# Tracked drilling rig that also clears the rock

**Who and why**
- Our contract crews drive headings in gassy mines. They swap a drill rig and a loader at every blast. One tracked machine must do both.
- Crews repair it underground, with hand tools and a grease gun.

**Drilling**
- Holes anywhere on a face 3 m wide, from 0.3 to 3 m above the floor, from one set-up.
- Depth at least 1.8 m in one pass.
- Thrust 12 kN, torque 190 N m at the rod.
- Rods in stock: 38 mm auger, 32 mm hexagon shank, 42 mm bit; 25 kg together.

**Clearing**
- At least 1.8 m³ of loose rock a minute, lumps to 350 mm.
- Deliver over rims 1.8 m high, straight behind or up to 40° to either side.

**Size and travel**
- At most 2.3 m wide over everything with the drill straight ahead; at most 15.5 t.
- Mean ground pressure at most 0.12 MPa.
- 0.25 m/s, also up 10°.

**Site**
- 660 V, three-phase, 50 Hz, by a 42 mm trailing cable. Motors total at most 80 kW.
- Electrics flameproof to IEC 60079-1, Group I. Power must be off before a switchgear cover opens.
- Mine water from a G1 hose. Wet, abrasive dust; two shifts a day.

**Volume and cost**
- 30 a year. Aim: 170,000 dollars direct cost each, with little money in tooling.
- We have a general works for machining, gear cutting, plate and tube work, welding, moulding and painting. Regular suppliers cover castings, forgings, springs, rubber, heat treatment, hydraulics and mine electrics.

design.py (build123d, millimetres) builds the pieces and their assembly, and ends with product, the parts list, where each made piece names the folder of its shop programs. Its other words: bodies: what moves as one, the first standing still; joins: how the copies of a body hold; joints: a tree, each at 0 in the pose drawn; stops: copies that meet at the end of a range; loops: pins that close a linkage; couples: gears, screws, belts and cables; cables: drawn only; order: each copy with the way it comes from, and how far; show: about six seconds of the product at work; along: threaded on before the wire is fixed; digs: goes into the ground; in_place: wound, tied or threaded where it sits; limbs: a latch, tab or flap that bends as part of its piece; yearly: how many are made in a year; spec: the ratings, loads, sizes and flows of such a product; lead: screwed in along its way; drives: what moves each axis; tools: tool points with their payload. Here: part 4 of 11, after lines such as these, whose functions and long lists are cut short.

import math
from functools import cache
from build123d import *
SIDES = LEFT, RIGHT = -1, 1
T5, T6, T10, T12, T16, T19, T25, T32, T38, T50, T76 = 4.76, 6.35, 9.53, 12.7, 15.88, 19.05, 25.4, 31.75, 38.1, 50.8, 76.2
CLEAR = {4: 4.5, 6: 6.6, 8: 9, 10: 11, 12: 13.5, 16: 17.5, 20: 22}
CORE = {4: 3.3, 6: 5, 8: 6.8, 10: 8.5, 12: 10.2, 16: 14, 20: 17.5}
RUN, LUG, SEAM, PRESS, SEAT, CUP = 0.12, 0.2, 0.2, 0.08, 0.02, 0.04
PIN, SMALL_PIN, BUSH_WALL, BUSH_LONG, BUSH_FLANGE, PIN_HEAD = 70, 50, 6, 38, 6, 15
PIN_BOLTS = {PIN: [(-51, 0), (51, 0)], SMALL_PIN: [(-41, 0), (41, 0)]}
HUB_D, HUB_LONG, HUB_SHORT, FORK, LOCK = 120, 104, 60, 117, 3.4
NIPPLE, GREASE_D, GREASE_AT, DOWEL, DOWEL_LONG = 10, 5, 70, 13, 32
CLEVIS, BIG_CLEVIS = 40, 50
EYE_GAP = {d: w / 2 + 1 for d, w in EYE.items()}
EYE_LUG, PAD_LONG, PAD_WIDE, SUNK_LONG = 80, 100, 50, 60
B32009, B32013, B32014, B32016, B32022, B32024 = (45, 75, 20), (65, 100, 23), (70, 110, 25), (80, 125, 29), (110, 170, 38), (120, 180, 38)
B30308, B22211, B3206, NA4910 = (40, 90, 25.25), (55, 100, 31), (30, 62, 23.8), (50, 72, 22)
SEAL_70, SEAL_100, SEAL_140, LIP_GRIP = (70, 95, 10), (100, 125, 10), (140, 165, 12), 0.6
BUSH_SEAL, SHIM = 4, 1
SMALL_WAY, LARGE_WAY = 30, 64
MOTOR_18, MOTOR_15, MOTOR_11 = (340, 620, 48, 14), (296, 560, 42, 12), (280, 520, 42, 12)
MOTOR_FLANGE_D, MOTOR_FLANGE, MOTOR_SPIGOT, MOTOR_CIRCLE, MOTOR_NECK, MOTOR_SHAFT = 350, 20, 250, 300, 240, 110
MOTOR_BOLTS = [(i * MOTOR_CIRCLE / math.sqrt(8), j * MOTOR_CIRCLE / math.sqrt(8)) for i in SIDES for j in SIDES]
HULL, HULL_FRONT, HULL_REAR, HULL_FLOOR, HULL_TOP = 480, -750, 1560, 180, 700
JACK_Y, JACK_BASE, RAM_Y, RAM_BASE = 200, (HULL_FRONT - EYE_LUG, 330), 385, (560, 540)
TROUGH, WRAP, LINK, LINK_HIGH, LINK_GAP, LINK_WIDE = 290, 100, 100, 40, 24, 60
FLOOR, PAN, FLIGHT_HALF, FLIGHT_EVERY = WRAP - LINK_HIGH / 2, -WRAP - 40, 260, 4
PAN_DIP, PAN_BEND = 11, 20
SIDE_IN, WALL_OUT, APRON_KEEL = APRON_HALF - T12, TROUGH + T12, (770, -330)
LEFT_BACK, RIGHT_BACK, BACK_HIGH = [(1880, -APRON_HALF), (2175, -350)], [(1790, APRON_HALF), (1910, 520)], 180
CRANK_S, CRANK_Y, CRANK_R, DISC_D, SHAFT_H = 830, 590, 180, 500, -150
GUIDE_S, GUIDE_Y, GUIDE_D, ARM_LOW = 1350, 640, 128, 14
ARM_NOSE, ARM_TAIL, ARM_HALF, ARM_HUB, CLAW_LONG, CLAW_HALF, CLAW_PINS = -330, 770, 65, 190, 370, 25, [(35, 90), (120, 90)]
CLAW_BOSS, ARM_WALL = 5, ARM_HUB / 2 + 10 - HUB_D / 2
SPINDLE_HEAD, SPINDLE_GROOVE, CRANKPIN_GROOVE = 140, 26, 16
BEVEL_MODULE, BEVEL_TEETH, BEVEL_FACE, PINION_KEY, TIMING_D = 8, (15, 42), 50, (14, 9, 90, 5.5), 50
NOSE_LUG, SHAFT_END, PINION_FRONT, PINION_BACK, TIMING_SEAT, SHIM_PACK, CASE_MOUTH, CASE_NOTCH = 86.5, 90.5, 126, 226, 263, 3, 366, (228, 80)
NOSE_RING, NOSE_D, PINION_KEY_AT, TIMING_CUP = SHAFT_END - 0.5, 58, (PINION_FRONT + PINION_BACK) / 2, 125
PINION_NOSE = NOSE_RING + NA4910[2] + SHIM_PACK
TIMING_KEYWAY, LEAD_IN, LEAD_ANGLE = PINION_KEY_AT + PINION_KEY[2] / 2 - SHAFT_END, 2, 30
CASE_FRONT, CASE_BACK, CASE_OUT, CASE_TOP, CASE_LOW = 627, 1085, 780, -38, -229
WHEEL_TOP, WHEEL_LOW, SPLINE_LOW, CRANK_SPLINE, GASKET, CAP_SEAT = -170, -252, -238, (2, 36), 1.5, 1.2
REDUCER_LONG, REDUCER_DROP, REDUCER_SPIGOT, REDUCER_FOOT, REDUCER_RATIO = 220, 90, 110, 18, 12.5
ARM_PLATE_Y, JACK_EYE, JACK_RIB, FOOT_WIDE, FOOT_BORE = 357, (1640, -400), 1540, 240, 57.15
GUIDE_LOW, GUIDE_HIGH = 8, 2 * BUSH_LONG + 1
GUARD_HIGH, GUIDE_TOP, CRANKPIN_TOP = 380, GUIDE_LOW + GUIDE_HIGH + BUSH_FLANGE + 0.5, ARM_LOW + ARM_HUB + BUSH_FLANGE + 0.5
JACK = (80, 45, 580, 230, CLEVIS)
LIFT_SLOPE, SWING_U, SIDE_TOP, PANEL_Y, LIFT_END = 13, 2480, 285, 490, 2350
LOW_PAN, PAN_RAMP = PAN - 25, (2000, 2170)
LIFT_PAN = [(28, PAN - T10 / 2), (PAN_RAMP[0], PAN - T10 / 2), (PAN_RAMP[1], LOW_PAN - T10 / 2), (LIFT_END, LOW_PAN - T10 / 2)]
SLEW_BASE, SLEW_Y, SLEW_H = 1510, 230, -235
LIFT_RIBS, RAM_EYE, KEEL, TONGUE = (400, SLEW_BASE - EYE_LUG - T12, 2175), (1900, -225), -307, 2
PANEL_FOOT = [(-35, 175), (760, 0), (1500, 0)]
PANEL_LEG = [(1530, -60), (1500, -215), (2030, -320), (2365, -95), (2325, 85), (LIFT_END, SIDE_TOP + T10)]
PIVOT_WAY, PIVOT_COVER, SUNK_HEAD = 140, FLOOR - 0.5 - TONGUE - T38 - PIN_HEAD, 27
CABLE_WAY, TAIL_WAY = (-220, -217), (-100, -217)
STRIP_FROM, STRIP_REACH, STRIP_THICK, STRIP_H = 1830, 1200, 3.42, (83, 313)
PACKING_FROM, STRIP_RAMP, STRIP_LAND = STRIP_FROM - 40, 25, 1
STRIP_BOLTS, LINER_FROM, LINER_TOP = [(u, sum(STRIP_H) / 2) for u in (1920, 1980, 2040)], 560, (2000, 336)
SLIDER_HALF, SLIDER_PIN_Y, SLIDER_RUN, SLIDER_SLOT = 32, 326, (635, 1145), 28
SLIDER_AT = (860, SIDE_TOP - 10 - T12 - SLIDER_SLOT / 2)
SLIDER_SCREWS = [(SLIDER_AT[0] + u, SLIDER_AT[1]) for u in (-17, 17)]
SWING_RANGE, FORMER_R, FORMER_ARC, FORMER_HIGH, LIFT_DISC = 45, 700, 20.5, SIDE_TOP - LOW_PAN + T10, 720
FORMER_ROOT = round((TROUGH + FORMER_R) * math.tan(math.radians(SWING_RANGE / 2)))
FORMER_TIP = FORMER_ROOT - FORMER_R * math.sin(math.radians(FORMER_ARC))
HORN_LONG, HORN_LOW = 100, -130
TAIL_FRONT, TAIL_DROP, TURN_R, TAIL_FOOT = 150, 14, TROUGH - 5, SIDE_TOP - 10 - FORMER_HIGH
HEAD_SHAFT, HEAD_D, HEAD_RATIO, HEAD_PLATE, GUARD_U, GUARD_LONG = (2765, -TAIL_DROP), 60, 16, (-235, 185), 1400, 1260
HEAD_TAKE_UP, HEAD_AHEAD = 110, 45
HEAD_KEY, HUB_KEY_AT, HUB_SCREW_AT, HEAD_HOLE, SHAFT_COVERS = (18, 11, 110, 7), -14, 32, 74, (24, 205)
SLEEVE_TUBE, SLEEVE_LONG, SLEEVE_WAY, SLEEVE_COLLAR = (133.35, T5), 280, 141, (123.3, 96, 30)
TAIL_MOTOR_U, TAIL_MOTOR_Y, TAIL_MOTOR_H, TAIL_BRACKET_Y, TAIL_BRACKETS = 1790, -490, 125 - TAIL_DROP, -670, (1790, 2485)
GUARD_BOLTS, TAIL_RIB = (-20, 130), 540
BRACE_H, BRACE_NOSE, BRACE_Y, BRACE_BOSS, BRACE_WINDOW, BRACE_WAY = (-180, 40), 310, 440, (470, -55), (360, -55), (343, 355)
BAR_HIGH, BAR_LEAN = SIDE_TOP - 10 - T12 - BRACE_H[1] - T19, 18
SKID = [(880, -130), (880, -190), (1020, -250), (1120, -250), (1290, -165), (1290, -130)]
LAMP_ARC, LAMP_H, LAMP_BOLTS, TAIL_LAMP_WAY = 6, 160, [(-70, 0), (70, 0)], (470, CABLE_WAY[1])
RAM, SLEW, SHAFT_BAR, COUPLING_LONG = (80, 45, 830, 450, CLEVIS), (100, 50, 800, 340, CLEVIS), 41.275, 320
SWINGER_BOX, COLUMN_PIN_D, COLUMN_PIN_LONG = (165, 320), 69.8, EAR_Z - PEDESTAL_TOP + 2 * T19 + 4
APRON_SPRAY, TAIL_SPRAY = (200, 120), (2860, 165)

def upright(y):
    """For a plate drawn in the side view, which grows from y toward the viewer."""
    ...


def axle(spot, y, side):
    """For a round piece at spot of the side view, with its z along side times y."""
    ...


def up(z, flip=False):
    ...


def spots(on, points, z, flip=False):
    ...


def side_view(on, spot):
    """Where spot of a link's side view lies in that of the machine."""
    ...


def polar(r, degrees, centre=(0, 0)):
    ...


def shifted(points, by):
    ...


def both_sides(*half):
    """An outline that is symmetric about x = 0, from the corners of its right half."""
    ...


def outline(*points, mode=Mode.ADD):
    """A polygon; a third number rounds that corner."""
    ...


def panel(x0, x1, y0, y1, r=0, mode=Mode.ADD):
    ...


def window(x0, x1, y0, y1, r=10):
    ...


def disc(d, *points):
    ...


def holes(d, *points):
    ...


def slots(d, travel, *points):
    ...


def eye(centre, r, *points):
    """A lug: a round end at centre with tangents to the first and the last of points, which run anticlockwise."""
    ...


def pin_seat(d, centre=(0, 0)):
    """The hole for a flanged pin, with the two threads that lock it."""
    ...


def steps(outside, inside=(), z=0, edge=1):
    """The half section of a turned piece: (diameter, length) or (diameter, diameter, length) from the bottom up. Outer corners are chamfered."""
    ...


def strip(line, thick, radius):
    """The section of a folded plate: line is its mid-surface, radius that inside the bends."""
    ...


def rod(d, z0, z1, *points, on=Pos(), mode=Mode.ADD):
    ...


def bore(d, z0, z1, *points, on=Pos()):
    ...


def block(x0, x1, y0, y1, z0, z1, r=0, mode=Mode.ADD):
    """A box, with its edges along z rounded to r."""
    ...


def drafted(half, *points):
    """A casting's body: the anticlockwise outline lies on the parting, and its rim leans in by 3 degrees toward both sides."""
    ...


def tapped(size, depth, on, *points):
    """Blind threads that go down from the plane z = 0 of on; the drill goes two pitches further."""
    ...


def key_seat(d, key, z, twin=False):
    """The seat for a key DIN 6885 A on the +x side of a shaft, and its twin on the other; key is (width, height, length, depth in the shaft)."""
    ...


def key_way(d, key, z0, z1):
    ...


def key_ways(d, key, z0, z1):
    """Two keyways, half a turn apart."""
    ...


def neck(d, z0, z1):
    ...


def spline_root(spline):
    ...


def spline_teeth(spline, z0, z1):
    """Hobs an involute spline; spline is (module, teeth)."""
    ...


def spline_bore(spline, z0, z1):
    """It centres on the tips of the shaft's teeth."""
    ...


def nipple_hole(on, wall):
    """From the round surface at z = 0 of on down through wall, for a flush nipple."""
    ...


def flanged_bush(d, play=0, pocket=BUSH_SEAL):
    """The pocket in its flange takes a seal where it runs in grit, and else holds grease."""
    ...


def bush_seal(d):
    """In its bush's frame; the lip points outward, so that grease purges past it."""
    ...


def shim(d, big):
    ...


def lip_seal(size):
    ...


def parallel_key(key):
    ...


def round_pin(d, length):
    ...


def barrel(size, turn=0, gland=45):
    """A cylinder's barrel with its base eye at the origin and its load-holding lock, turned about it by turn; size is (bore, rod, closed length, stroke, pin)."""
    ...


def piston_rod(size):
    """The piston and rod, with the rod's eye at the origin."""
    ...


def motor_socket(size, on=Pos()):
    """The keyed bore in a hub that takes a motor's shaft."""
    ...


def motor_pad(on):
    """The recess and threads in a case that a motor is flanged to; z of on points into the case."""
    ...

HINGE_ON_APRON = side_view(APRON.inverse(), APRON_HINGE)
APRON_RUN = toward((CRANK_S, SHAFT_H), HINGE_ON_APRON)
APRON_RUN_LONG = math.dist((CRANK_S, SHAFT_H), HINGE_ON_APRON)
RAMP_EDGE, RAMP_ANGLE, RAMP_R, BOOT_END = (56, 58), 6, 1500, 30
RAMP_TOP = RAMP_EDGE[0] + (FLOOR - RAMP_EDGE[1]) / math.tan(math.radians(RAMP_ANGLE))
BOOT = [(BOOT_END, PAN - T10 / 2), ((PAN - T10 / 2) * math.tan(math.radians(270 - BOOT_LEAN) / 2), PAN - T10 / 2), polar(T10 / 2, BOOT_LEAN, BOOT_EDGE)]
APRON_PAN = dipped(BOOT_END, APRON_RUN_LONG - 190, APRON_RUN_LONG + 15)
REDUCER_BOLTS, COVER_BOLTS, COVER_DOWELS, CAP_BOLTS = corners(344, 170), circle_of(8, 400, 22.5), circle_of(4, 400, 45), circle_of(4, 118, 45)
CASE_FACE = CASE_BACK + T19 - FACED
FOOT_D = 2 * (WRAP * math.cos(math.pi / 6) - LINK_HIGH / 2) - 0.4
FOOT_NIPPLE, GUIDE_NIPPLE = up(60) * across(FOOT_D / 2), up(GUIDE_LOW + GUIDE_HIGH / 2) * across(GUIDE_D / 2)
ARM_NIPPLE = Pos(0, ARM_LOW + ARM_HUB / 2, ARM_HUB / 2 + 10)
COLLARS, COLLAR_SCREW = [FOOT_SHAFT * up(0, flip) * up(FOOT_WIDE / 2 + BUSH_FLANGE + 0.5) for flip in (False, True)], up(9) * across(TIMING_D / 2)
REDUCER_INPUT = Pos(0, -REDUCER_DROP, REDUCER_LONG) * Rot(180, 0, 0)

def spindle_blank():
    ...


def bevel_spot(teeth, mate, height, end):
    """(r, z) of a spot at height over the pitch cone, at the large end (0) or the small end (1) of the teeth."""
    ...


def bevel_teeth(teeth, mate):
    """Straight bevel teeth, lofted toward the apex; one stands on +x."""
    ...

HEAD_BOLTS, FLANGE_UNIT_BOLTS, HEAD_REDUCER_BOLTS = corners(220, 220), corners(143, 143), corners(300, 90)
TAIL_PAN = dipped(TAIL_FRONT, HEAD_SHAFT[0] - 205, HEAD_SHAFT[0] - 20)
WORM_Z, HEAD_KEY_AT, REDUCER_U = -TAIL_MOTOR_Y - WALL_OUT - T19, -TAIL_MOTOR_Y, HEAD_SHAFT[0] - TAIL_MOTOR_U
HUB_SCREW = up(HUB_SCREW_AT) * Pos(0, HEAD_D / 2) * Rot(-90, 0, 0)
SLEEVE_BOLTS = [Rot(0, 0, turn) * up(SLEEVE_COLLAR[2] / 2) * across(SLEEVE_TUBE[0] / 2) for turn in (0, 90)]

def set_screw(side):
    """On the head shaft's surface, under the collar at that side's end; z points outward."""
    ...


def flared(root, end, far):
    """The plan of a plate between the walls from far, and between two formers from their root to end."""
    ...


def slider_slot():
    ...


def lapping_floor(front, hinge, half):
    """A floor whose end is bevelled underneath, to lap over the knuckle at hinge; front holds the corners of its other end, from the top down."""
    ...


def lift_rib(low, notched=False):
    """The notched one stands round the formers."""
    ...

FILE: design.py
@cache
def make_apron_floor():
    # Its front is rolled down to a ramp, whose edge lies under the crown of the foot roller
    edge = (RAMP_EDGE[0], RAMP_EDGE[1] - FLOOR + T12)
    ramp = [(RAMP_TOP, T12, RAMP_R + T12), edge, polar(T12, RAMP_ANGLE - 90, edge), (RAMP_TOP + T12 * math.tan(math.radians(RAMP_ANGLE / 2)), 0, RAMP_R)]
    return lapping_floor(ramp, APRON_RUN_LONG, TROUGH)


@cache
def make_apron_pan():
    with BuildPart() as part:
        with BuildSketch():
            strip(APRON_PAN, T10, PAN_BEND)
        extrude(amount=2 * TROUGH)
    return part.part


@cache
def make_boot():
    with BuildPart() as part:
        with BuildSketch():
            strip(BOOT, T10, -PAN)
        extrude(amount=2 * TROUGH)
    return part.part


@cache
def make_left_back_plate():
    with BuildPart() as part:
        with BuildSketch():
            panel(0, math.dist(*LEFT_BACK), 0, BACK_HIGH)
            holes(16, APRON_SPRAY)
        extrude(amount=T16)
    return part.part

@cache
def make_right_back_plate():
    with BuildPart() as part:
        with BuildSketch():
            outline((0, 0), (math.dist(*RIGHT_BACK), 0), (math.dist(*RIGHT_BACK), BACK_HIGH - 30, 20), (0, BACK_HIGH, 30))
            holes(16, APRON_SPRAY)
        extrude(amount=T16)
    return part.part


@cache
def make_apron_wing():
    with BuildPart() as part:
        with BuildSketch():
            outline((LEFT_BACK[0][0] - 20, -T19), (2195, -T19), (2236, 66, 10), (1965, 165), (LEFT_BACK[0][0] - 20, 165))
        extrude(amount=T10)
    return part.part


@cache
def make_motor_guard():
    with BuildPart() as part:
        with BuildSketch():
            strip([(1600, 90), (1600, 0), (1985, 0)], T6, 12)
        extrude(amount=GUARD_HIGH)
    return part.part


@cache
def make_hinge_arm():
    with BuildPart() as part:
        with BuildSketch():
            eye(HINGE_ON_APRON, 92, (2070, -T19), (CASE_FACE, -T19), (CASE_FACE, -310), (JACK_RIB + 60, -385))
            holes(HUB_D + SEAM, HINGE_ON_APRON)
        extrude(amount=T19)
    return part.part


@cache
def make_jack_rib():
    with BuildPart() as part:
        with BuildSketch():
            keel = side_view(APRON_RUN, (JACK_RIB + T19 - CRANK_S, PAN - T10))[1] - 0.2
            outline(*both_sides((WALL_OUT, keel), (WALL_OUT, -T19), (ARM_PLATE_Y, -T19), (ARM_PLATE_Y, -370), (JACK_Y + 60, JACK_EYE[1] + 20)))
        extrude(amount=T19)
    return part.part


@cache
def make_jack_lug():
    with BuildPart() as part:
        with BuildSketch():
            under = [side_view(APRON_RUN, (s - CRANK_S, PAN - T10)) for s in (JACK_EYE[0] + 60, JACK_RIB + 40)]
            eye(JACK_EYE, 44, *under, (JACK_RIB + T19, under[1][1] - 15), (JACK_RIB + T19, JACK_EYE[1] + 20))
            holes(CLEVIS + LUG, JACK_EYE)
        extrude(amount=T19)
    return part.part


@cache
def make_case_back():
    # The arm reducer is flanged to it; face and spigot hole are finished after welding, in line with the nose bearing
    with BuildPart() as part:
        with BuildSketch():
            panel(WALL_OUT - CRANK_Y, CRANK_Y - WALL_OUT, -310 - SHAFT_H, -T19 - SHAFT_H)
            holes(REDUCER_SPIGOT + CUP)
            holes(16, *REDUCER_BOLTS)
        extrude(amount=CASE_FACE - CASE_BACK)
    return part.part


@cache
def make_case_top():
    with BuildPart() as part:
        with BuildSketch():
            panel(CASE_FRONT - CRANK_S, CASE_BACK - CRANK_S, WALL_OUT - CRANK_Y, CASE_OUT + 20 - CRANK_Y)
            holes(150 + SEAM)
        extrude(amount=T16)
    return part.part


@cache
def make_bearing_lug():
    # Hangs from the case's top and carries the nose of a bevel pinion's shaft
    top = CASE_TOP - T16 - SHAFT_H
    with BuildPart() as part:
        with BuildSketch():
            eye((0, 0), 48, (top, -84), (top, 84))
            holes(NA4910[1] - CUP)
        extrude(amount=T25)
    return part.part


@cache
def make_case_bottom():
    # The bevel pinions go in through its notches
    reach, wide = CASE_NOTCH
    with BuildPart() as part:
        with BuildSketch():
            panel(CASE_FRONT - CRANK_S - 17, CASE_BACK - CRANK_S, WALL_OUT - CRANK_Y, CASE_OUT + 40 - CRANK_Y)
            holes(CASE_MOUTH)
            window(0, reach, -wide / 2, wide / 2, 2)
            window(-wide / 2, wide / 2, -reach, 0, 2)
            holes(10, *COVER_BOLTS)
            holes(DOWEL, *COVER_DOWELS)
        extrude(amount=T16)
    return part.part


@cache
def make_case_front():
    with BuildPart() as part:
        with BuildSketch():
            panel(WALL_OUT - CRANK_Y, CASE_OUT + T12 - CRANK_Y, CASE_LOW - SHAFT_H, CASE_TOP - T16 - SHAFT_H)
        extrude(amount=T12)
    return part.part


@cache
def make_case_side():
    """The timing shaft goes in through its hole."""
    with BuildPart() as part:
        with BuildSketch():
            panel(CASE_FRONT + T12, CASE_BACK, CASE_LOW, CASE_TOP - T16)
            holes(64, (CRANK_S, SHAFT_H))
            holes(8, *shifted(CAP_BOLTS, (CRANK_S, SHAFT_H)))
        extrude(amount=T12)
    return part.part


@cache
def make_case_cap():
    with BuildPart() as part:
        with BuildSketch():
            disc(140)
            holes(CLEAR[8], *CAP_BOLTS)
            holes(NIPPLE)
        extrude(amount=T10)
    return part.part


@cache
def make_cap_gasket():
    # Squeezed by a fifth
    with BuildPart() as part:
        with BuildSketch():
            disc(140)
            holes(B32013[1] + 1)
            holes(CLEAR[8], *CAP_BOLTS)
        extrude(amount=GASKET)
    return part.part


@cache
def make_case_cover():
    # Its dowels keep the lower bearing in line; its ears shut the notches
    reach, wide = CASE_NOTCH
    with BuildPart() as part:
        with BuildSketch():
            disc(470)
            panel(0, reach + 22, -wide / 2 - 20, wide / 2 + 20, 15)
            panel(-wide / 2 - 20, wide / 2 + 20, 0, reach + 22, 15)
            holes(140 + SEAM)
            holes(CLEAR[10], *COVER_BOLTS)
            holes(DOWEL, *COVER_DOWELS)
        extrude(amount=T12)
    return part.part


@cache
def make_upper_cup():
    with BuildPart() as part:
        with BuildSketch(Plane.XZ):
            steps([(150, 10 + B32016[2] + SEAL_100[2] + 1)], [(112, 10), (B32016[1] - CUP, B32016[2] + SEAL_100[2] + 1)], z=-84)
        revolve(axis=Axis.Z)
    return part.part


@cache
def make_lower_cup():
    with BuildPart() as part:
        with BuildSketch(Plane.XZ):
            steps([(140, 57)], [(88, 7), (B32013[1] - CUP, 50)])
        revolve(axis=Axis.Z)
        tapped(8, 16, up(57), *CAP_BOLTS)
    return part.part


@cache
def make_timing_cup():
    # The nut of the bearing's sleeve stands out of it into the trough
    shoulder = CRANK_Y - TIMING_SEAT - B22211[2] - TROUGH
    with BuildPart() as part:
        with BuildSketch(Plane.XZ):
            steps([(TIMING_CUP, shoulder + B22211[2])], [(88, shoulder), (B22211[1] - CUP, B22211[2])])
        revolve(axis=Axis.Z)
    return part.part


@cache
def make_guide_pin():
    with BuildPart() as part:
        with BuildSketch(Plane.XZ):
            steps([(SMALL_PIN, T19), (80, GUIDE_LOW - BUSH_FLANGE), (SMALL_PIN - RUN, GUIDE_TOP - GUIDE_LOW + BUSH_FLANGE)], z=-T19)
        revolve(axis=Axis.Z)
        tapped(12, SUNK_LONG - 6, up(GUIDE_TOP))
    return part.part


@cache
def make_guide_roller():
    # Its grease hole opens between the bushes
    with BuildPart() as part:
        with BuildSketch(Plane.XZ):
            steps([(GUIDE_D, GUIDE_HIGH)], [(SMALL_PIN + 2 * BUSH_WALL, GUIDE_HIGH)], z=GUIDE_LOW, edge=3)
        revolve(axis=Axis.Z)
        nipple_hole(GUIDE_NIPPLE, (GUIDE_D - SMALL_PIN) / 2 - BUSH_WALL)
    return part.part


@cache
def make_sunk_washer():
    # Ends guide pin and crank spindle; it is flat, with its screw sunk, so that the arm sweeps well clear over it
    with BuildPart() as part:
        with BuildSketch():
            disc(76)
            holes(CLEAR[12])
        extrude(amount=T10)
        with Locations(up(T10, True)):
            Cone(SUNK_HEAD / 2, 0, SUNK_HEAD / 2, align=(Align.CENTER, Align.CENTER, Align.MIN), mode=Mode.SUBTRACT)
    return part.part


@cache
def make_crank_disc():
    with BuildPart() as part:
        with BuildSketch():
            disc(DISC_D)
            holes(SPINDLE_HEAD + SEAM)
            holes(80 + SEAM, (CRANK_R, 0))
        extrude(amount=T32)
    return part.part


@cache
def make_crank_spindle():
    # z runs down from the deck; the bevel wheel sits on its spline; the journals are ground once the disc is welded on
    with BuildPart() as part:
        add(spindle_blank())
        neck(spline_root(CRANK_SPLINE) - 0.5, -WHEEL_TOP, 18 - WHEEL_TOP)
        spline_teeth(CRANK_SPLINE, 18 - WHEEL_TOP, -SPLINE_LOW - 1)
        tapped(12, SUNK_LONG - 6, up(B32013[2] - WHEEL_LOW - 1))
    return part.part


@cache
def make_crank_shim():
    # On a crank's upper cone, and behind the worm's cup
    return shim(B32016[0], B30308[1] - LUG)


@cache
def make_wheel_shim():
    # On a crank's lower cone, and behind a drive pinion's outer cup
    return shim(B32013[0], B32009[1] - LUG)


@cache
def make_spindle_seal():
    return lip_seal(SEAL_100)


@cache
def make_crankpin():
    """Of quenched and tempered bar, ground; as it is welded in, it is hardened no further."""
    with BuildPart() as part:
        with BuildSketch(Plane.XZ):
            steps([(80 - 2 * CRANKPIN_GROOVE, 80, CRANKPIN_GROOVE), (80, T32 - CRANKPIN_GROOVE), (100, ARM_LOW - BUSH_FLANGE), (PIN - RUN, ARM_HUB + 2 * BUSH_FLANGE + 0.5)], z=-T32)
        revolve(axis=Axis.Z)
        tapped(20, 40, up(CRANKPIN_TOP))
    return part.part


@cache
def make_crankpin_cap():
    with BuildPart() as part:
        with BuildSketch(Plane.XZ):
            steps([(170, 8), (170, 110, 22)], [(CLEAR[20], T12), (48, 30 - T12)])
        revolve(axis=Axis.Z)
    return part.part


@cache
def make_bevel_wheel():
    # Bought, as the shop has no bevel gear cutter
    with BuildPart() as part:
        large, small = (bevel_spot(*BEVEL_TEETH[::-1], -1.25 * BEVEL_MODULE, end) for end in (0, 1))
        top, low = SHAFT_H - WHEEL_TOP, SHAFT_H - WHEEL_LOW - SHIM
        with BuildSketch(Plane.XZ):
            outline((B32013[0] / 2 + 0.03, top), (55, top), (60, small[1] + 12), (small[0] - 8, small[1] + 12), small, large, (large[0] - 6, low - 13), (40, low - 13), (40, low), (B32013[0] / 2 + 0.03, low))
        revolve(axis=Axis.Z)
        add(bevel_teeth(*BEVEL_TEETH[::-1]))
        spline_bore(CRANK_SPLINE, top, SHAFT_H - SPLINE_LOW)
    return part.part


@cache
def make_bevel_pinion():
    with BuildPart() as part:
        large, small = (bevel_spot(*BEVEL_TEETH, -1.25 * BEVEL_MODULE, end) for end in (0, 1))
        with BuildSketch(Plane.XZ):
            inside = (TIMING_D + SEAT) / 2
            outline((inside, PINION_NOSE), (32, PINION_NOSE), (32, PINION_FRONT), small, large, (40, large[1] + 6), (40, PINION_BACK - 3), (37, PINION_BACK), (inside, PINION_BACK))
        revolve(axis=Axis.Z)
        add(bevel_teeth(*BEVEL_TEETH))
        key_ways(TIMING_D, PINION_KEY, PINION_NOSE, PINION_BACK)
    return part.part


@cache
def make_pinion_key():
    return parallel_key(PINION_KEY)


def shaft_ring(big, length):
    """A ring that slides on a bevel pinion's shaft."""
    with BuildPart() as part:
        with BuildSketch(Plane.XZ):
            steps([(big, length)], [(TIMING_D + 0.1, length)], edge=0.3)
        revolve(axis=Axis.Z)
    return part.part


@cache
def make_shim_pack():
    return shaft_ring(NOSE_D, SHIM_PACK)


@cache
def make_pinion_spacer():
    return shaft_ring(66, TIMING_SEAT - PINION_BACK - SHIM_PACK)


@cache
def make_nose_washer():
    with BuildPart() as part:
        with BuildSketch():
            disc(NOSE_D)
            holes(CLEAR[12])
        extrude(amount=T10)
    return part.part


@cache
def make_timing_shaft():
    # It slides through all that it carries; its keyways run out at the ends, so that the keys go in after it
    half, (wide, high, long, deep) = CRANK_Y - SHAFT_END, PINION_KEY
    tip = TIMING_D - 2 * LEAD_IN * math.tan(math.radians(LEAD_ANGLE))
    with BuildPart() as part:
        with BuildSketch(Plane.XZ):
            steps([(tip, TIMING_D, LEAD_IN), (TIMING_D, 2 * (half - LEAD_IN)), (TIMING_D, tip, LEAD_IN)], z=-half, edge=0)
        revolve(axis=Axis.Z)
        for side in SIDES:
            key_seat(TIMING_D, (wide, high, 2 * TIMING_KEYWAY, deep), side * half, twin=True)
            tapped(12, 24, up(side * half, side < 0))
    return part.part


@cache
def make_foot_roller():
    # The chain turns round it
    seat = (TIMING_D + 2 * BUSH_WALL, BUSH_LONG + 2)
    with BuildPart() as part:
        with BuildSketch(Plane.XZ):
            steps([(FOOT_D, FOOT_WIDE)], [seat, (FOOT_BORE, FOOT_WIDE - 2 * seat[1]), seat], z=-FOOT_WIDE / 2, edge=2)
        revolve(axis=Axis.Z)
        nipple_hole(FOOT_NIPPLE, (FOOT_D - FOOT_BORE) / 2)
    return part.part


@cache
def make_foot_bush():
    return flanged_bush(TIMING_D, RUN)


@cache
def make_shaft_collar():
    with BuildPart() as part:
        with BuildSketch(Plane.XZ):
            steps([(80, 18)], [(TIMING_D + RUN / 2, 18)])
        revolve(axis=Axis.Z)
        bore(10, -2, 20, on=COLLAR_SCREW)
    return part.part


@cache
def make_arm_reducer():
    with BuildPart() as part:
        block(-195, 195, -110, 110, 0, REDUCER_FOOT, 20)
        block(-140, 140, -REDUCER_DROP - 140, 115, 0, REDUCER_LONG, 25)
        rod(REDUCER_SPIGOT, -10, 0)
        bore(65.2, -10, 30)
        bore(142, 30, 90)
        bore(70.2, 30, REDUCER_LONG, (0, -REDUCER_DROP))
        bore(100, 110, 140, (0, -REDUCER_DROP))
        motor_pad(REDUCER_INPUT)
        bore(CLEAR[16], 0, REDUCER_FOOT, *REDUCER_BOLTS)
    return part.part


@cache
def make_arm_reducer_input():
    with BuildPart() as part:
        rod(70, 6, REDUCER_LONG - 95)
        rod(98, 81, 109)
        rod(38, 6, REDUCER_LONG - 31)
        motor_socket(MOTOR_15)
    return part.part


@cache
def make_arm_reducer_output():
    # z as on the pinion that it carries
    with BuildPart() as part:
        face = CASE_FACE - CRANK_S
        rod(TIMING_D, SHAFT_END, face)
        rod(65, PINION_BACK + SHIM_PACK, face + 31)
        rod(140, face + 31, face + 89)
        key_seat(TIMING_D, PINION_KEY, PINION_KEY_AT, twin=True)
        bore(12, SHAFT_END, SHAFT_END + 28)
    return part.part


@cache
def make_gathering_arm():
    """Drawn on its side: x along the arm, y above the deck. Its nose is forked for the claw, and its tail ends in a heel."""
    with BuildPart() as part:
        top = ARM_LOW + ARM_HUB
        drafted(ARM_HALF, (ARM_NOSE, ARM_LOW + 8), (140, ARM_LOW + 8), (255, 118), (ARM_TAIL, 118), (ARM_TAIL, top + 15), (ARM_TAIL - 45, top + 15), (ARM_TAIL - 75, top - 10), (-130, top - 10), (ARM_NOSE, top - 35))
        with BuildSketch():
            outline((0, ARM_LOW + 1), (ARM_HUB / 2 + 10, ARM_LOW + 7), (ARM_HUB / 2 + 10, top - 7, 8), (0, top - 1))
        revolve(axis=Axis.Y)
        bore(HUB_D + SEAM, 0, -top - 10, on=upright(0))
        block(ARM_NOSE - 1, ARM_NOSE + 155, 0, top, -CLAW_HALF - 1, CLAW_HALF + 1, mode=Mode.SUBTRACT)
        with Locations(*(at for side in SIDES for at in spots(Pos(ARM_NOSE, 0), CLAW_PINS, side * ARM_HALF, side < 0))):
            Cone(26, 23, CLAW_BOSS, align=(Align.CENTER, Align.CENTER, Align.MIN))
        bore(20, -ARM_HALF - CLAW_BOSS, ARM_HALF + CLAW_BOSS, *shifted(CLAW_PINS, (ARM_NOSE, 0)))
        nipple_hole(ARM_NIPPLE, ARM_WALL)
    return part.part


@cache
def make_arm_sleeve():
    # Its grease hole is drilled on from that in the arm, and opens between the bushes
    with BuildPart() as part:
        with BuildSketch(Plane.XZ):
            steps([(HUB_D, ARM_HUB)], [(PIN + 2 * BUSH_WALL, ARM_HUB)], z=ARM_LOW)
        revolve(axis=Axis.Z)
        bore(CORE[NIPPLE], 0, HUB_D, (0, ARM_LOW + ARM_HUB / 2), on=upright(0))
    return part.part


@cache
def make_arm_seal():
    return bush_seal(PIN)


@cache
def make_arm_cheek():
    """Two of them straddle the guide roller; the hole takes a plug weld."""
    with BuildPart() as part:
        with BuildSketch():
            outline((290, ARM_LOW + 6), (ARM_TAIL - 8, ARM_LOW + 6), (ARM_TAIL - 8, 165, 10), (290, 165, 10))
            holes(26, (ARM_TAIL - 70, 138))
        extrude(amount=T16)
    return part.part


@cache
def make_claw():
    with BuildPart() as part:
        drafted(CLAW_HALF, (-6, ARM_LOW), (-6, 35), (148, 35), (148, 145), (-6, 145), (-6, 228), (-40, 228), (-135, 135), (-150, 165), (-175, 160), (-250, 88), (-265, 115), (-290, 108),
                (-CLAW_LONG, 45), (-CLAW_LONG, ARM_LOW))
        ends = [[(x + lean * side, ARM_LOW + h, side * half) for h, side in ((3, 0), (6, 1), (26, 1), (29, 0))] for x, half, lean in ((-12, ARM_HALF + 10, -4), (8 - CLAW_LONG, 34, 2))]
        fin = Solid.make_loft([Wire.make_polygon(end) for end in ends], ruled=True)
        add([fin, fin.mirror(Plane.XY)])
        bore(20, -30, 30, *CLAW_PINS)
    return part.part


@cache
def make_claw_pin():
    return round_pin(20, 2 * (ARM_HALF + CLAW_BOSS))


@cache
def make_jack_barrel():
    return barrel(JACK)


@cache
def make_jack_rod():
    return piston_rod(JACK)


# Lifting trough


@cache
def make_lift_wall():
    """Its round nose carries the knuckle; a former goes on from its end."""
    end = SWING_U - FORMER_ROOT
    low = PAN - T10 + (LOW_PAN - PAN) * (end - PAN_RAMP[0]) / (PAN_RAMP[1] - PAN_RAMP[0])
    with BuildPart() as part:
        with BuildSketch():
            outline((28, PAN - T10), (PAN_RAMP[0], PAN - T10), (end, low), (end, SIDE_TOP), (0, SIDE_TOP, 20), (0, -FLOOR))
            disc(2 * FLOOR)
            holes(PIN + 6)
            holes(10, *STRIP_BOLTS)
        extrude(amount=T12)
    return part.part


@cache
def make_former():
    with BuildPart() as part:
        with BuildSketch(Plane.XZ):
            panel(FORMER_R - T12, FORMER_R, 0, FORMER_HIGH)
        revolve(axis=Axis.Z, revolution_arc=FORMER_ARC)
    return part.part


@cache
def make_lift_floor():
    """Its round end lies over the tail's floor."""
    with BuildPart() as part:
        with BuildSketch():
            flared(SWING_U - FORMER_ROOT, SWING_U - FORMER_TIP, 0)
            disc(LIFT_DISC, (SWING_U, 0))
            holes(PIVOT_WAY, (SWING_U, 0))
        extrude(amount=T12)
    return part.part


@cache
def make_pivot_cover():
    # Lies on the upper pin's head and fills the floor's hole, for the chain to slide over; a grease gun reaches through it
    with BuildPart() as part:
        with BuildSketch(Plane.XZ):
            steps([(PIVOT_WAY - 2, PIVOT_COVER)], [(22, PIVOT_COVER)], z=-PIVOT_COVER)
        revolve(axis=Axis.Z)
        bore(CLEAR[12], -PIVOT_COVER, 0, *PIN_BOLTS[PIN])
        with Locations(*spots(Pos(), PIN_BOLTS[PIN], 0, True)):
            Cone(SUNK_HEAD / 2, 0, SUNK_HEAD / 2, align=(Align.CENTER, Align.CENTER, Align.MIN), mode=Mode.SUBTRACT)
    return part.part


@cache
def make_lift_pan():
    with BuildPart() as part:
        with BuildSketch():
            strip(LIFT_PAN, T10, PAN_BEND)
        extrude(amount=2 * TROUGH)
    return part.part


@cache
def make_front_rib():
    return lift_rib(-210)


@cache
def make_middle_rib():
    return lift_rib(KEEL)


@cache
def make_rear_rib():
    return lift_rib(KEEL, True)


@cache
def make_ledge():
    with BuildPart() as part:
        with BuildSketch():
            panel(SWING_U - FORMER_ROOT, LIFT_END, -1, PANEL_Y - TROUGH)
            with Locations((SWING_U - FORMER_ROOT, FORMER_R)):
                Circle(FORMER_R, mode=Mode.INTERSECT)
            panel(LIFT_RIBS[0] - 70, SWING_U - FORMER_ROOT, 0, PANEL_Y - TROUGH)
        extrude(amount=T10)
    return part.part


@cache
def make_ledge_block():
    with BuildPart() as part:
        with BuildSketch():
            panel(-60, 60, PANEL_Y - 60, PANEL_Y, 12)
        extrude(amount=T38)
    return part.part


@cache
def make_left_panel():
    with BuildPart() as part:
        with BuildSketch():
            outline((PANEL_FOOT[0][0], SIDE_TOP + T10), *PANEL_FOOT, *PANEL_LEG)
            holes(64, RAM_EYE)
            window(2250, 2315, 120, 255)
        extrude(amount=T10)
    return part.part


@cache
def make_right_panel():
    # Shorter, to clear the boom's column
    with BuildPart() as part:
        with BuildSketch():
            outline((LIFT_RIBS[0] - 70, SIDE_TOP + T10), (LIFT_RIBS[0] - 70, 95), *PANEL_FOOT[1:], *PANEL_LEG)
            holes(64, RAM_EYE)
        extrude(amount=T10)
    return part.part


@cache
def make_panel_flange():
    with BuildPart() as part:
        with BuildSketch():
            strip([(-30, 180), (760, 6), (1680, 18)], T10, 20)
        extrude(amount=45)
    return part.part


@cache
def make_panel_rib():
    with BuildPart() as part:
        with BuildSketch():
            panel(-15, 15, -530, 0, 6)
        extrude(amount=T12)
    return part.part


@cache
def make_spill_shield():
    with BuildPart() as part:
        with BuildSketch():
            strip([(-PANEL_Y - T10 / 2, SIDE_TOP + T10), (-PANEL_Y - T10 / 2, 410), (-400, 508), (-330, 508)], T6, 20)
        extrude(amount=740)
    return part.part


@cache
def make_lift_arm():
    with BuildPart() as part:
        with BuildSketch():
            eye((0, 0), 92, (LIFT_RIBS[0], -170), (LIFT_RIBS[0], 220))
            holes(HUB_D + SEAM)
        extrude(amount=T19)
    return part.part


@cache
def make_lift_shaft():
    # Ground from bar; its end stands back in the head, which leaves room for the weld
    with BuildPart() as part:
        rod(COLUMN_PIN_D, -T16 / 2, 2 * HULL + 4)
    return part.part


@cache
def make_ram_lug():
    with BuildPart() as part:
        with BuildSketch():
            outline((LIFT_RIBS[1] + T12, 60), (LIFT_RIBS[1] + T12, -40), (RAM_EYE[0] - 70, -40, 30), (RAM_EYE[0] - 46, RAM_EYE[1] - 48, 44), (RAM_EYE[0] + 50, RAM_EYE[1] - 48, 40), (LIFT_RIBS[2], -120), (LIFT_RIBS[2], 60))
            holes(CLEVIS + LUG, RAM_EYE)
        extrude(amount=T19)
    return part.part


@cache
def make_keel_plate():
    # Carries the tail on its lower pin, which stands at the origin
    with BuildPart() as part:
        with BuildSketch():
            eye((0, 0), 80, *shifted([(LIFT_RIBS[2], 160), (LIFT_RIBS[1], 160), (LIFT_RIBS[1], -160), (LIFT_RIBS[2], -160)], (-SWING_U, 0)))
            pin_seat(PIN)
        extrude(amount=T38)
    return part.part


@cache
def make_keel_web():
    # Takes the lower pin's push up into the trough
    with BuildPart() as part:
        with BuildSketch():
            outline((LIFT_RIBS[1] + T12, KEEL), (LIFT_RIBS[2], KEEL), (LIFT_RIBS[2], LOW_PAN - T10), (PAN_RAMP[1] - 0.5, LOW_PAN - T10), (PAN_RAMP[0] - 0.5, PAN - T10),
                    (LIFT_RIBS[1] + T12, PAN - T10))
        extrude(amount=T19)
    return part.part


@cache
def make_slew_brace():
    # Backs the rib that the swing cylinder stands on
    with BuildPart() as part:
        with BuildSketch():
            outline((LIFT_RIBS[0] + T12, PAN - T10), (LIFT_RIBS[1], PAN - T10), (LIFT_RIBS[1], SLEW_H - 55), (LIFT_RIBS[0] + T12, -200))
        extrude(amount=T19)
    return part.part


@cache
def make_lift_tongue():
    # The upper pin hangs in it at the origin, between the strands
    with BuildPart() as part:
        with BuildSketch():
            flared(-FORMER_ROOT, -260, -520)
            eye((0, 0), 80, (-260, TROUGH), (-260, -TROUGH))
            pin_seat(PIN)
        extrude(amount=T38)
    return part.part


@cache
def make_eye_lug():
    """A plain lug for a cylinder's eye; its foot is at x = 0."""
    with BuildPart() as part:
        with BuildSketch():
            eye((EYE_LUG, 0), 44, (0, 50), (0, -50))
            holes(CLEVIS + LUG, (EYE_LUG, 0))
        extrude(amount=T19)
    return part.part


def ramped(start, end, thick, half, both=False):
    """A plate that lies on z = 0, whose underside runs up in a ramp at its start, or at both ends."""
    rise = thick - STRIP_LAND
    run = rise / math.tan(math.radians(STRIP_RAMP))
    with BuildSketch(Plane.XZ, mode=Mode.PRIVATE) as edge:
        outline((start, thick), (start, rise), (start + run, 0), *([(end - run, 0), (end, rise)] if both else [(end, 0)]), (end, thick))
    extrude(edge.sketch, amount=half, both=True)


@cache
def make_side_strip():
    """Hardened strip, drawn about its middle line. It bends with the tail, leads the flights round the bend, and fits either way up."""
    middle = sum(STRIP_H) / 2
    with BuildPart() as part:
        ramped(STRIP_FROM, SWING_U + STRIP_REACH, STRIP_THICK, middle - STRIP_H[0], both=True)
        bore(CLEAR[10], 0, STRIP_THICK, *shifted(STRIP_BOLTS, (0, -middle)), *((SWING_U + u, side * (h - middle)) for u, h in SLIDER_SCREWS for side in SIDES))
    return part.part


@cache
def make_strip_packing():
    middle = sum(STRIP_H) / 2
    with BuildPart() as part:
        ramped(PACKING_FROM, SWING_U - FORMER_ROOT, T6, middle - STRIP_H[0])
        bore(CLEAR[10], 0, T6, *shifted(STRIP_BOLTS, (0, -middle)))
    return part.part


@cache
def make_strip_slider():
    """Drawn in plan about its pin; the strip is bolted to its edge."""
    edge = TROUGH - T6 - SLIDER_PIN_Y
    with BuildPart() as part:
        with BuildSketch():
            outline(*both_sides((SLIDER_HALF, edge), (SLIDER_HALF, 20, 15)))
        extrude(amount=T25)
        bore(DOWEL, 0, T25)
        tapped(10, 24, axle((-SLIDER_AT[0], T25 / 2), edge, LEFT), *((u, 0) for u, h in SLIDER_SCREWS))
    return part.part


@cache
def make_return_horn():
    # Drawn in plan about the swing pin; it passes behind the tail's former
    root = polar(FORMER_R, FORMER_ARC - 90, (-FORMER_ROOT, TROUGH + FORMER_R))
    tip = polar(HORN_LONG, SWING_RANGE, root)
    with BuildPart() as part:
        with BuildSketch():
            outline(root, (*tip, 8), (*polar(40, SWING_RANGE + 90, tip), 8), (*polar(45, FORMER_ARC + 90, root), 8))
        extrude(amount=T38)
    return part.part


@cache
def make_ram_barrel():
    return barrel(RAM)


@cache
def make_ram_rod():
    return piston_rod(RAM)


@cache
def make_slew_barrel():
    return barrel(SLEW)


@cache
def make_slew_rod():
    return piston_rod(SLEW)

# Tail


@cache
def make_tail_wall():
    with BuildPart() as part:
        with BuildSketch():
            outline((FORMER_ROOT, SIDE_TOP - 10), (FORMER_ROOT, TAIL_FOOT), (TAIL_FRONT, TAIL_FOOT), (TAIL_FRONT, -290), (535, -375, 20), (715, -205), (1300, PAN - TAIL_DROP - T10 - 5), (3000, PAN - TAIL_DROP - T10 - 5, 50), (3000, 150, 40), (2780, 240), (2050, SIDE_TOP + 33), (1200, SIDE_TOP - 10))
            slots(HEAD_HOLE, HEAD_TAKE_UP, (HEAD_SHAFT[0] + HEAD_AHEAD, HEAD_SHAFT[1]))
            holes(16, *shifted(HEAD_BOLTS, HEAD_SHAFT))
            slider_slot()
            holes(16, TAIL_SPRAY)
            holes(SMALL_WAY, TAIL_LAMP_WAY)
        extrude(amount=T12)
    return part.part


@cache
def make_tail_floor():
    with BuildPart() as part:
        with BuildSketch():
            flared(FORMER_ROOT, FORMER_TIP, HEAD_SHAFT[0] - 125)
            disc(2 * TURN_R)
            holes(150)
        extrude(amount=T12)
    return part.part


@cache
def make_tail_pan():
    # Its end dips, and leads the returning flights in from the head sprocket
    with BuildPart() as part:
        with BuildSketch():
            strip(TAIL_PAN, T10, PAN_BEND)
        extrude(amount=2 * TROUGH)
        rod(2 * TURN_R, -PAN, T10 - PAN, (0, TROUGH), on=upright(0))
    return part.part


@cache
def make_tail_liner():
    """The dark inner face of each wall, which stands above it as a spill board."""
    with BuildPart() as part:
        with BuildSketch():
            outline((LINER_FROM, FLOOR - TAIL_DROP), (2600, FLOOR - TAIL_DROP), (2600, 250), LINER_TOP, (LINER_FROM, STRIP_H[1] + 3))
            slider_slot()
        extrude(amount=T6)
    return part.part


@cache
def make_tail_tongue():
    with BuildPart() as part:
        with BuildSketch():
            flared(FORMER_ROOT, TAIL_FRONT + 90, TAIL_FRONT + 340)
            eye((0, 0), 92, (TAIL_FRONT + 90, -TROUGH), (TAIL_FRONT + 90, TROUGH))
            holes(HUB_D + SEAM)
        extrude(amount=T19)
    return part.part


@cache
def make_tail_keel():
    """With the lever for the swing cylinder."""
    with BuildPart() as part:
        with BuildSketch():
            outline((500, -TROUGH), (500, TROUGH), (TAIL_FRONT, TROUGH), (-46, SLEW_Y + 46, 44), (-95, -10, 90), (-20, -130, 60), (TAIL_FRONT, -TROUGH))
            holes(HUB_D + SEAM)
            holes(CLEVIS + LUG, (0, SLEW_Y))
        extrude(amount=T19)
    return part.part


@cache
def make_tail_web():
    with BuildPart() as part:
        with BuildSketch():
            panel(-TROUGH, TROUGH, SLEW_H - EYE_GAP[CLEVIS], PAN - TAIL_DROP - T10)
            holes(LARGE_WAY, TAIL_WAY)
        extrude(amount=T12)
    return part.part


@cache
def make_tail_lever():
    with BuildPart() as part:
        with BuildSketch():
            eye((0, SLEW_Y), 44, (TAIL_FRONT, SLEW_Y - 70), (TAIL_FRONT, SLEW_Y + 50))
            holes(CLEVIS + LUG, (0, SLEW_Y))
        extrude(amount=T19)
    return part.part


@cache
def make_tail_rib():
    """Shuts the boxed bracket, and runs down to the tip of the wall's foot."""
    deep, top = BRACE_Y - WALL_OUT, SIDE_TOP - 10 - T12
    with BuildPart() as part:
        with BuildSketch():
            outline((0, -365), (75, -365, 15), (deep, BRACE_H[0] - 10), (deep, BRACE_H[1] + T19 + 10), (70, top), (0, top))
        extrude(amount=T12)
    return part.part


@cache
def make_brace_shelf():
    """Drawn in plan; it lies on the back of a former and on the wall."""
    with BuildPart() as part:
        with BuildSketch():
            outline((FORMER_TIP + 25, TROUGH), (FORMER_ROOT, TROUGH), (FORMER_ROOT, BRACE_Y), (BRACE_NOSE - 10, BRACE_Y, 20), (FORMER_TIP + 25, 355))
            with Locations((FORMER_ROOT, TROUGH + FORMER_R)):
                Circle(FORMER_R - T12, mode=Mode.INTERSECT)
            panel(FORMER_ROOT, TAIL_RIB, WALL_OUT, BRACE_Y)
            holes(40, BRACE_WAY)
        extrude(amount=T19)
    return part.part


@cache
def make_brace_cheek():
    with BuildPart() as part:
        with BuildSketch():
            panel(BRACE_NOSE, TAIL_RIB, BRACE_H[0] + T19, BRACE_H[1])
            with Locations(BRACE_WINDOW):
                SlotCenterToCenter(80, 44, rotation=90, mode=Mode.SUBTRACT)
            holes(40, BRACE_BOSS)
        extrude(amount=T12)
    return part.part


@cache
def make_brace_boss():
    """Doubles the cheek round the hole that a sling's shackle lifts the tail by."""
    with BuildPart() as part:
        with BuildSketch():
            disc(100)
            holes(40)
        extrude(amount=T25)
    return part.part


@cache
def make_brace_bar():
    head = -BAR_HIGH * math.tan(math.radians(BAR_LEAN))
    with BuildPart() as part:
        with BuildSketch():
            outline((-20, 0), (20, 0), (head + 20, BAR_HIGH), (head - 20, BAR_HIGH))
        extrude(amount=T38)
    return part.part


@cache
def make_tail_skid():
    with BuildPart() as part:
        with BuildSketch():
            outline(*((*corner, 15) for corner in SKID))
        extrude(amount=T25)
    return part.part


@cache
def make_tail_rail():
    with BuildPart() as part:
        with BuildSketch():
            outline((TAIL_FRONT + 60, 0), (FORMER_ROOT, 0), (FORMER_ROOT, 70), (TAIL_FRONT + 160, 70))
            with Locations((FORMER_ROOT, FORMER_R - T12)):
                Circle(FORMER_R - T12, mode=Mode.INTERSECT)
            outline((FORMER_ROOT, 0), (SLIDER_RUN[1] + 90, 0), (SLIDER_RUN[1] + 20, 70), (FORMER_ROOT, 70))
            slots(DOWEL + 0.6, SLIDER_RUN[1] - SLIDER_RUN[0], (sum(SLIDER_RUN) / 2, SLIDER_PIN_Y - WALL_OUT))
        extrude(amount=T12)
    return part.part


def drive_bracket(hole, bolts=(), notched=False):
    """Stands out from the tail's left wall; the guard is bolted to its edge."""
    with BuildPart() as part:
        with BuildSketch():
            panel(TAIL_BRACKET_Y - TAIL_MOTOR_Y, -WALL_OUT - TAIL_MOTOR_Y, -165, 160)
            holes(hole)
            if bolts:
                holes(16, *bolts)
            if notched:
                window(90, 200, -170, SHAFT_COVERS[0] - TAIL_MOTOR_H, 0)
        extrude(amount=T19)
        tapped(10, 22, Pos(TAIL_BRACKET_Y - TAIL_MOTOR_Y, 0, T19 / 2) * Rot(0, -90, 0), *((0, h - TAIL_MOTOR_H) for h in GUARD_BOLTS))
    return part.part


@cache
def make_motor_bracket():
    return drive_bracket(MOTOR_SPIGOT + LUG, MOTOR_BOLTS)


@cache
def make_guard_bracket():
    # Shuts the end of both shaft covers, and stands clear of the take-up screw
    return drive_bracket(SLEEVE_WAY, notched=True)


@cache
def make_drive_guard():
    """z runs along the tail from GUARD_U."""
    with BuildPart() as part:
        with BuildSketch():
            strip([(TAIL_BRACKET_Y - T6 / 2, -178), (TAIL_BRACKET_Y - T6 / 2, 192), (TAIL_BRACKET_Y - 58, 170)], T6, 12)
        extrude(amount=GUARD_LONG)
        with BuildSketch(Plane.YZ.offset(TAIL_BRACKET_Y - 20)):
            holes_at = [(h, u + T19 / 2 - GUARD_U) for u in TAIL_BRACKETS for h in GUARD_BOLTS]
            disc(CLEAR[10], *holes_at)
            disc(180, (50, 280))
            outline((-180, -1), (-120, -1), (-180, 160))
        extrude(amount=30, mode=Mode.SUBTRACT)
    return part.part


@cache
def make_shaft_cover():
    # Over and under clutch, shaft and coupling; the guard shuts the side, and a spanner reaches the take-up screw from below
    with BuildPart() as part:
        with BuildSketch():
            panel(TAIL_BRACKETS[0] + T19, TAIL_BRACKETS[1], TAIL_BRACKET_Y + 3, -WALL_OUT)
        extrude(amount=T6)
    return part.part


@cache
def make_coupling_sleeve():
    with BuildPart() as part:
        with BuildSketch():
            disc(SLEEVE_TUBE[0])
            holes(SLEEVE_TUBE[0] - 2 * SLEEVE_TUBE[1])
        extrude(amount=SLEEVE_LONG)
        for at in SLEEVE_BOLTS:
            bore(CLEAR[6], -10, 0, on=at)
    return part.part


@cache
def make_take_up_plate():
    with BuildPart() as part:
        with BuildSketch():
            panel(*HEAD_PLATE, -140, 140, 20)
            window(HEAD_PLATE[0] - 1, HEAD_PLATE[0] + T12, -(PAD_LONG + SEAM) / 2, (PAD_LONG + SEAM) / 2, 0)
            holes(HEAD_HOLE)
            holes(16, *FLANGE_UNIT_BOLTS, *HEAD_REDUCER_BOLTS)
            slots(CLEAR[16], HEAD_TAKE_UP, *shifted(HEAD_BOLTS, (-HEAD_AHEAD, 0)))
        extrude(amount=T19)
    return part.part


@cache
def make_head_shaft():
    with BuildPart() as part:
        rod(HEAD_D, -WALL_OUT - T19 - 75, WALL_OUT + T19 + 295)
        for z in (HUB_KEY_AT, HEAD_KEY_AT):
            key_seat(HEAD_D, HEAD_KEY, z)
    return part.part


@cache
def make_head_hub():
    with BuildPart() as part:
        with BuildSketch(Plane.XZ):
            steps([(100, 60 + T19 / 2), (90, 50 + T19 / 2)], [(HEAD_D + 0.03, 110 + T19)], z=-60 - T19)
        revolve(axis=Axis.Z)
        key_way(HEAD_D, HEAD_KEY, -100, 100)
        bore(10, -2, 20, on=HUB_SCREW)
    return part.part


@cache
def make_head_sprocket():
    with BuildPart() as part:
        with BuildSketch():
            outline(*(p for k in range(6) for a in [60 * k] for p in (polar(WRAP + 16, a - 12), polar(WRAP + 16, a + 12), (*polar(WRAP - 14, a + 22), 8), (*polar(WRAP - 14, a + 38), 8))))
            holes(90 + SEAM)
        extrude(amount=T19)
    return part.part


@cache
def make_head_key():
    return parallel_key(HEAD_KEY)


@cache
def make_flange_unit():
    with BuildPart() as part:
        block(-87, 87, -87, 87, 0, 18, 16)
        rod(140, 0, 48)
        bore(80.2, 0, 48)
        bore(100, 16, 38)
        bore(CLEAR[16], 0, 18, *FLANGE_UNIT_BOLTS)
    return part.part


@cache
def make_flange_unit_insert():
    with BuildPart() as part:
        with BuildSketch(Plane.XZ):
            steps([(80, 13), (99, 21), (80, 31)], [(HEAD_D, 65)], z=3.5)
        revolve(axis=Axis.Z)
        bore(10, -2, 40, on=set_screw(RIGHT))
    return part.part
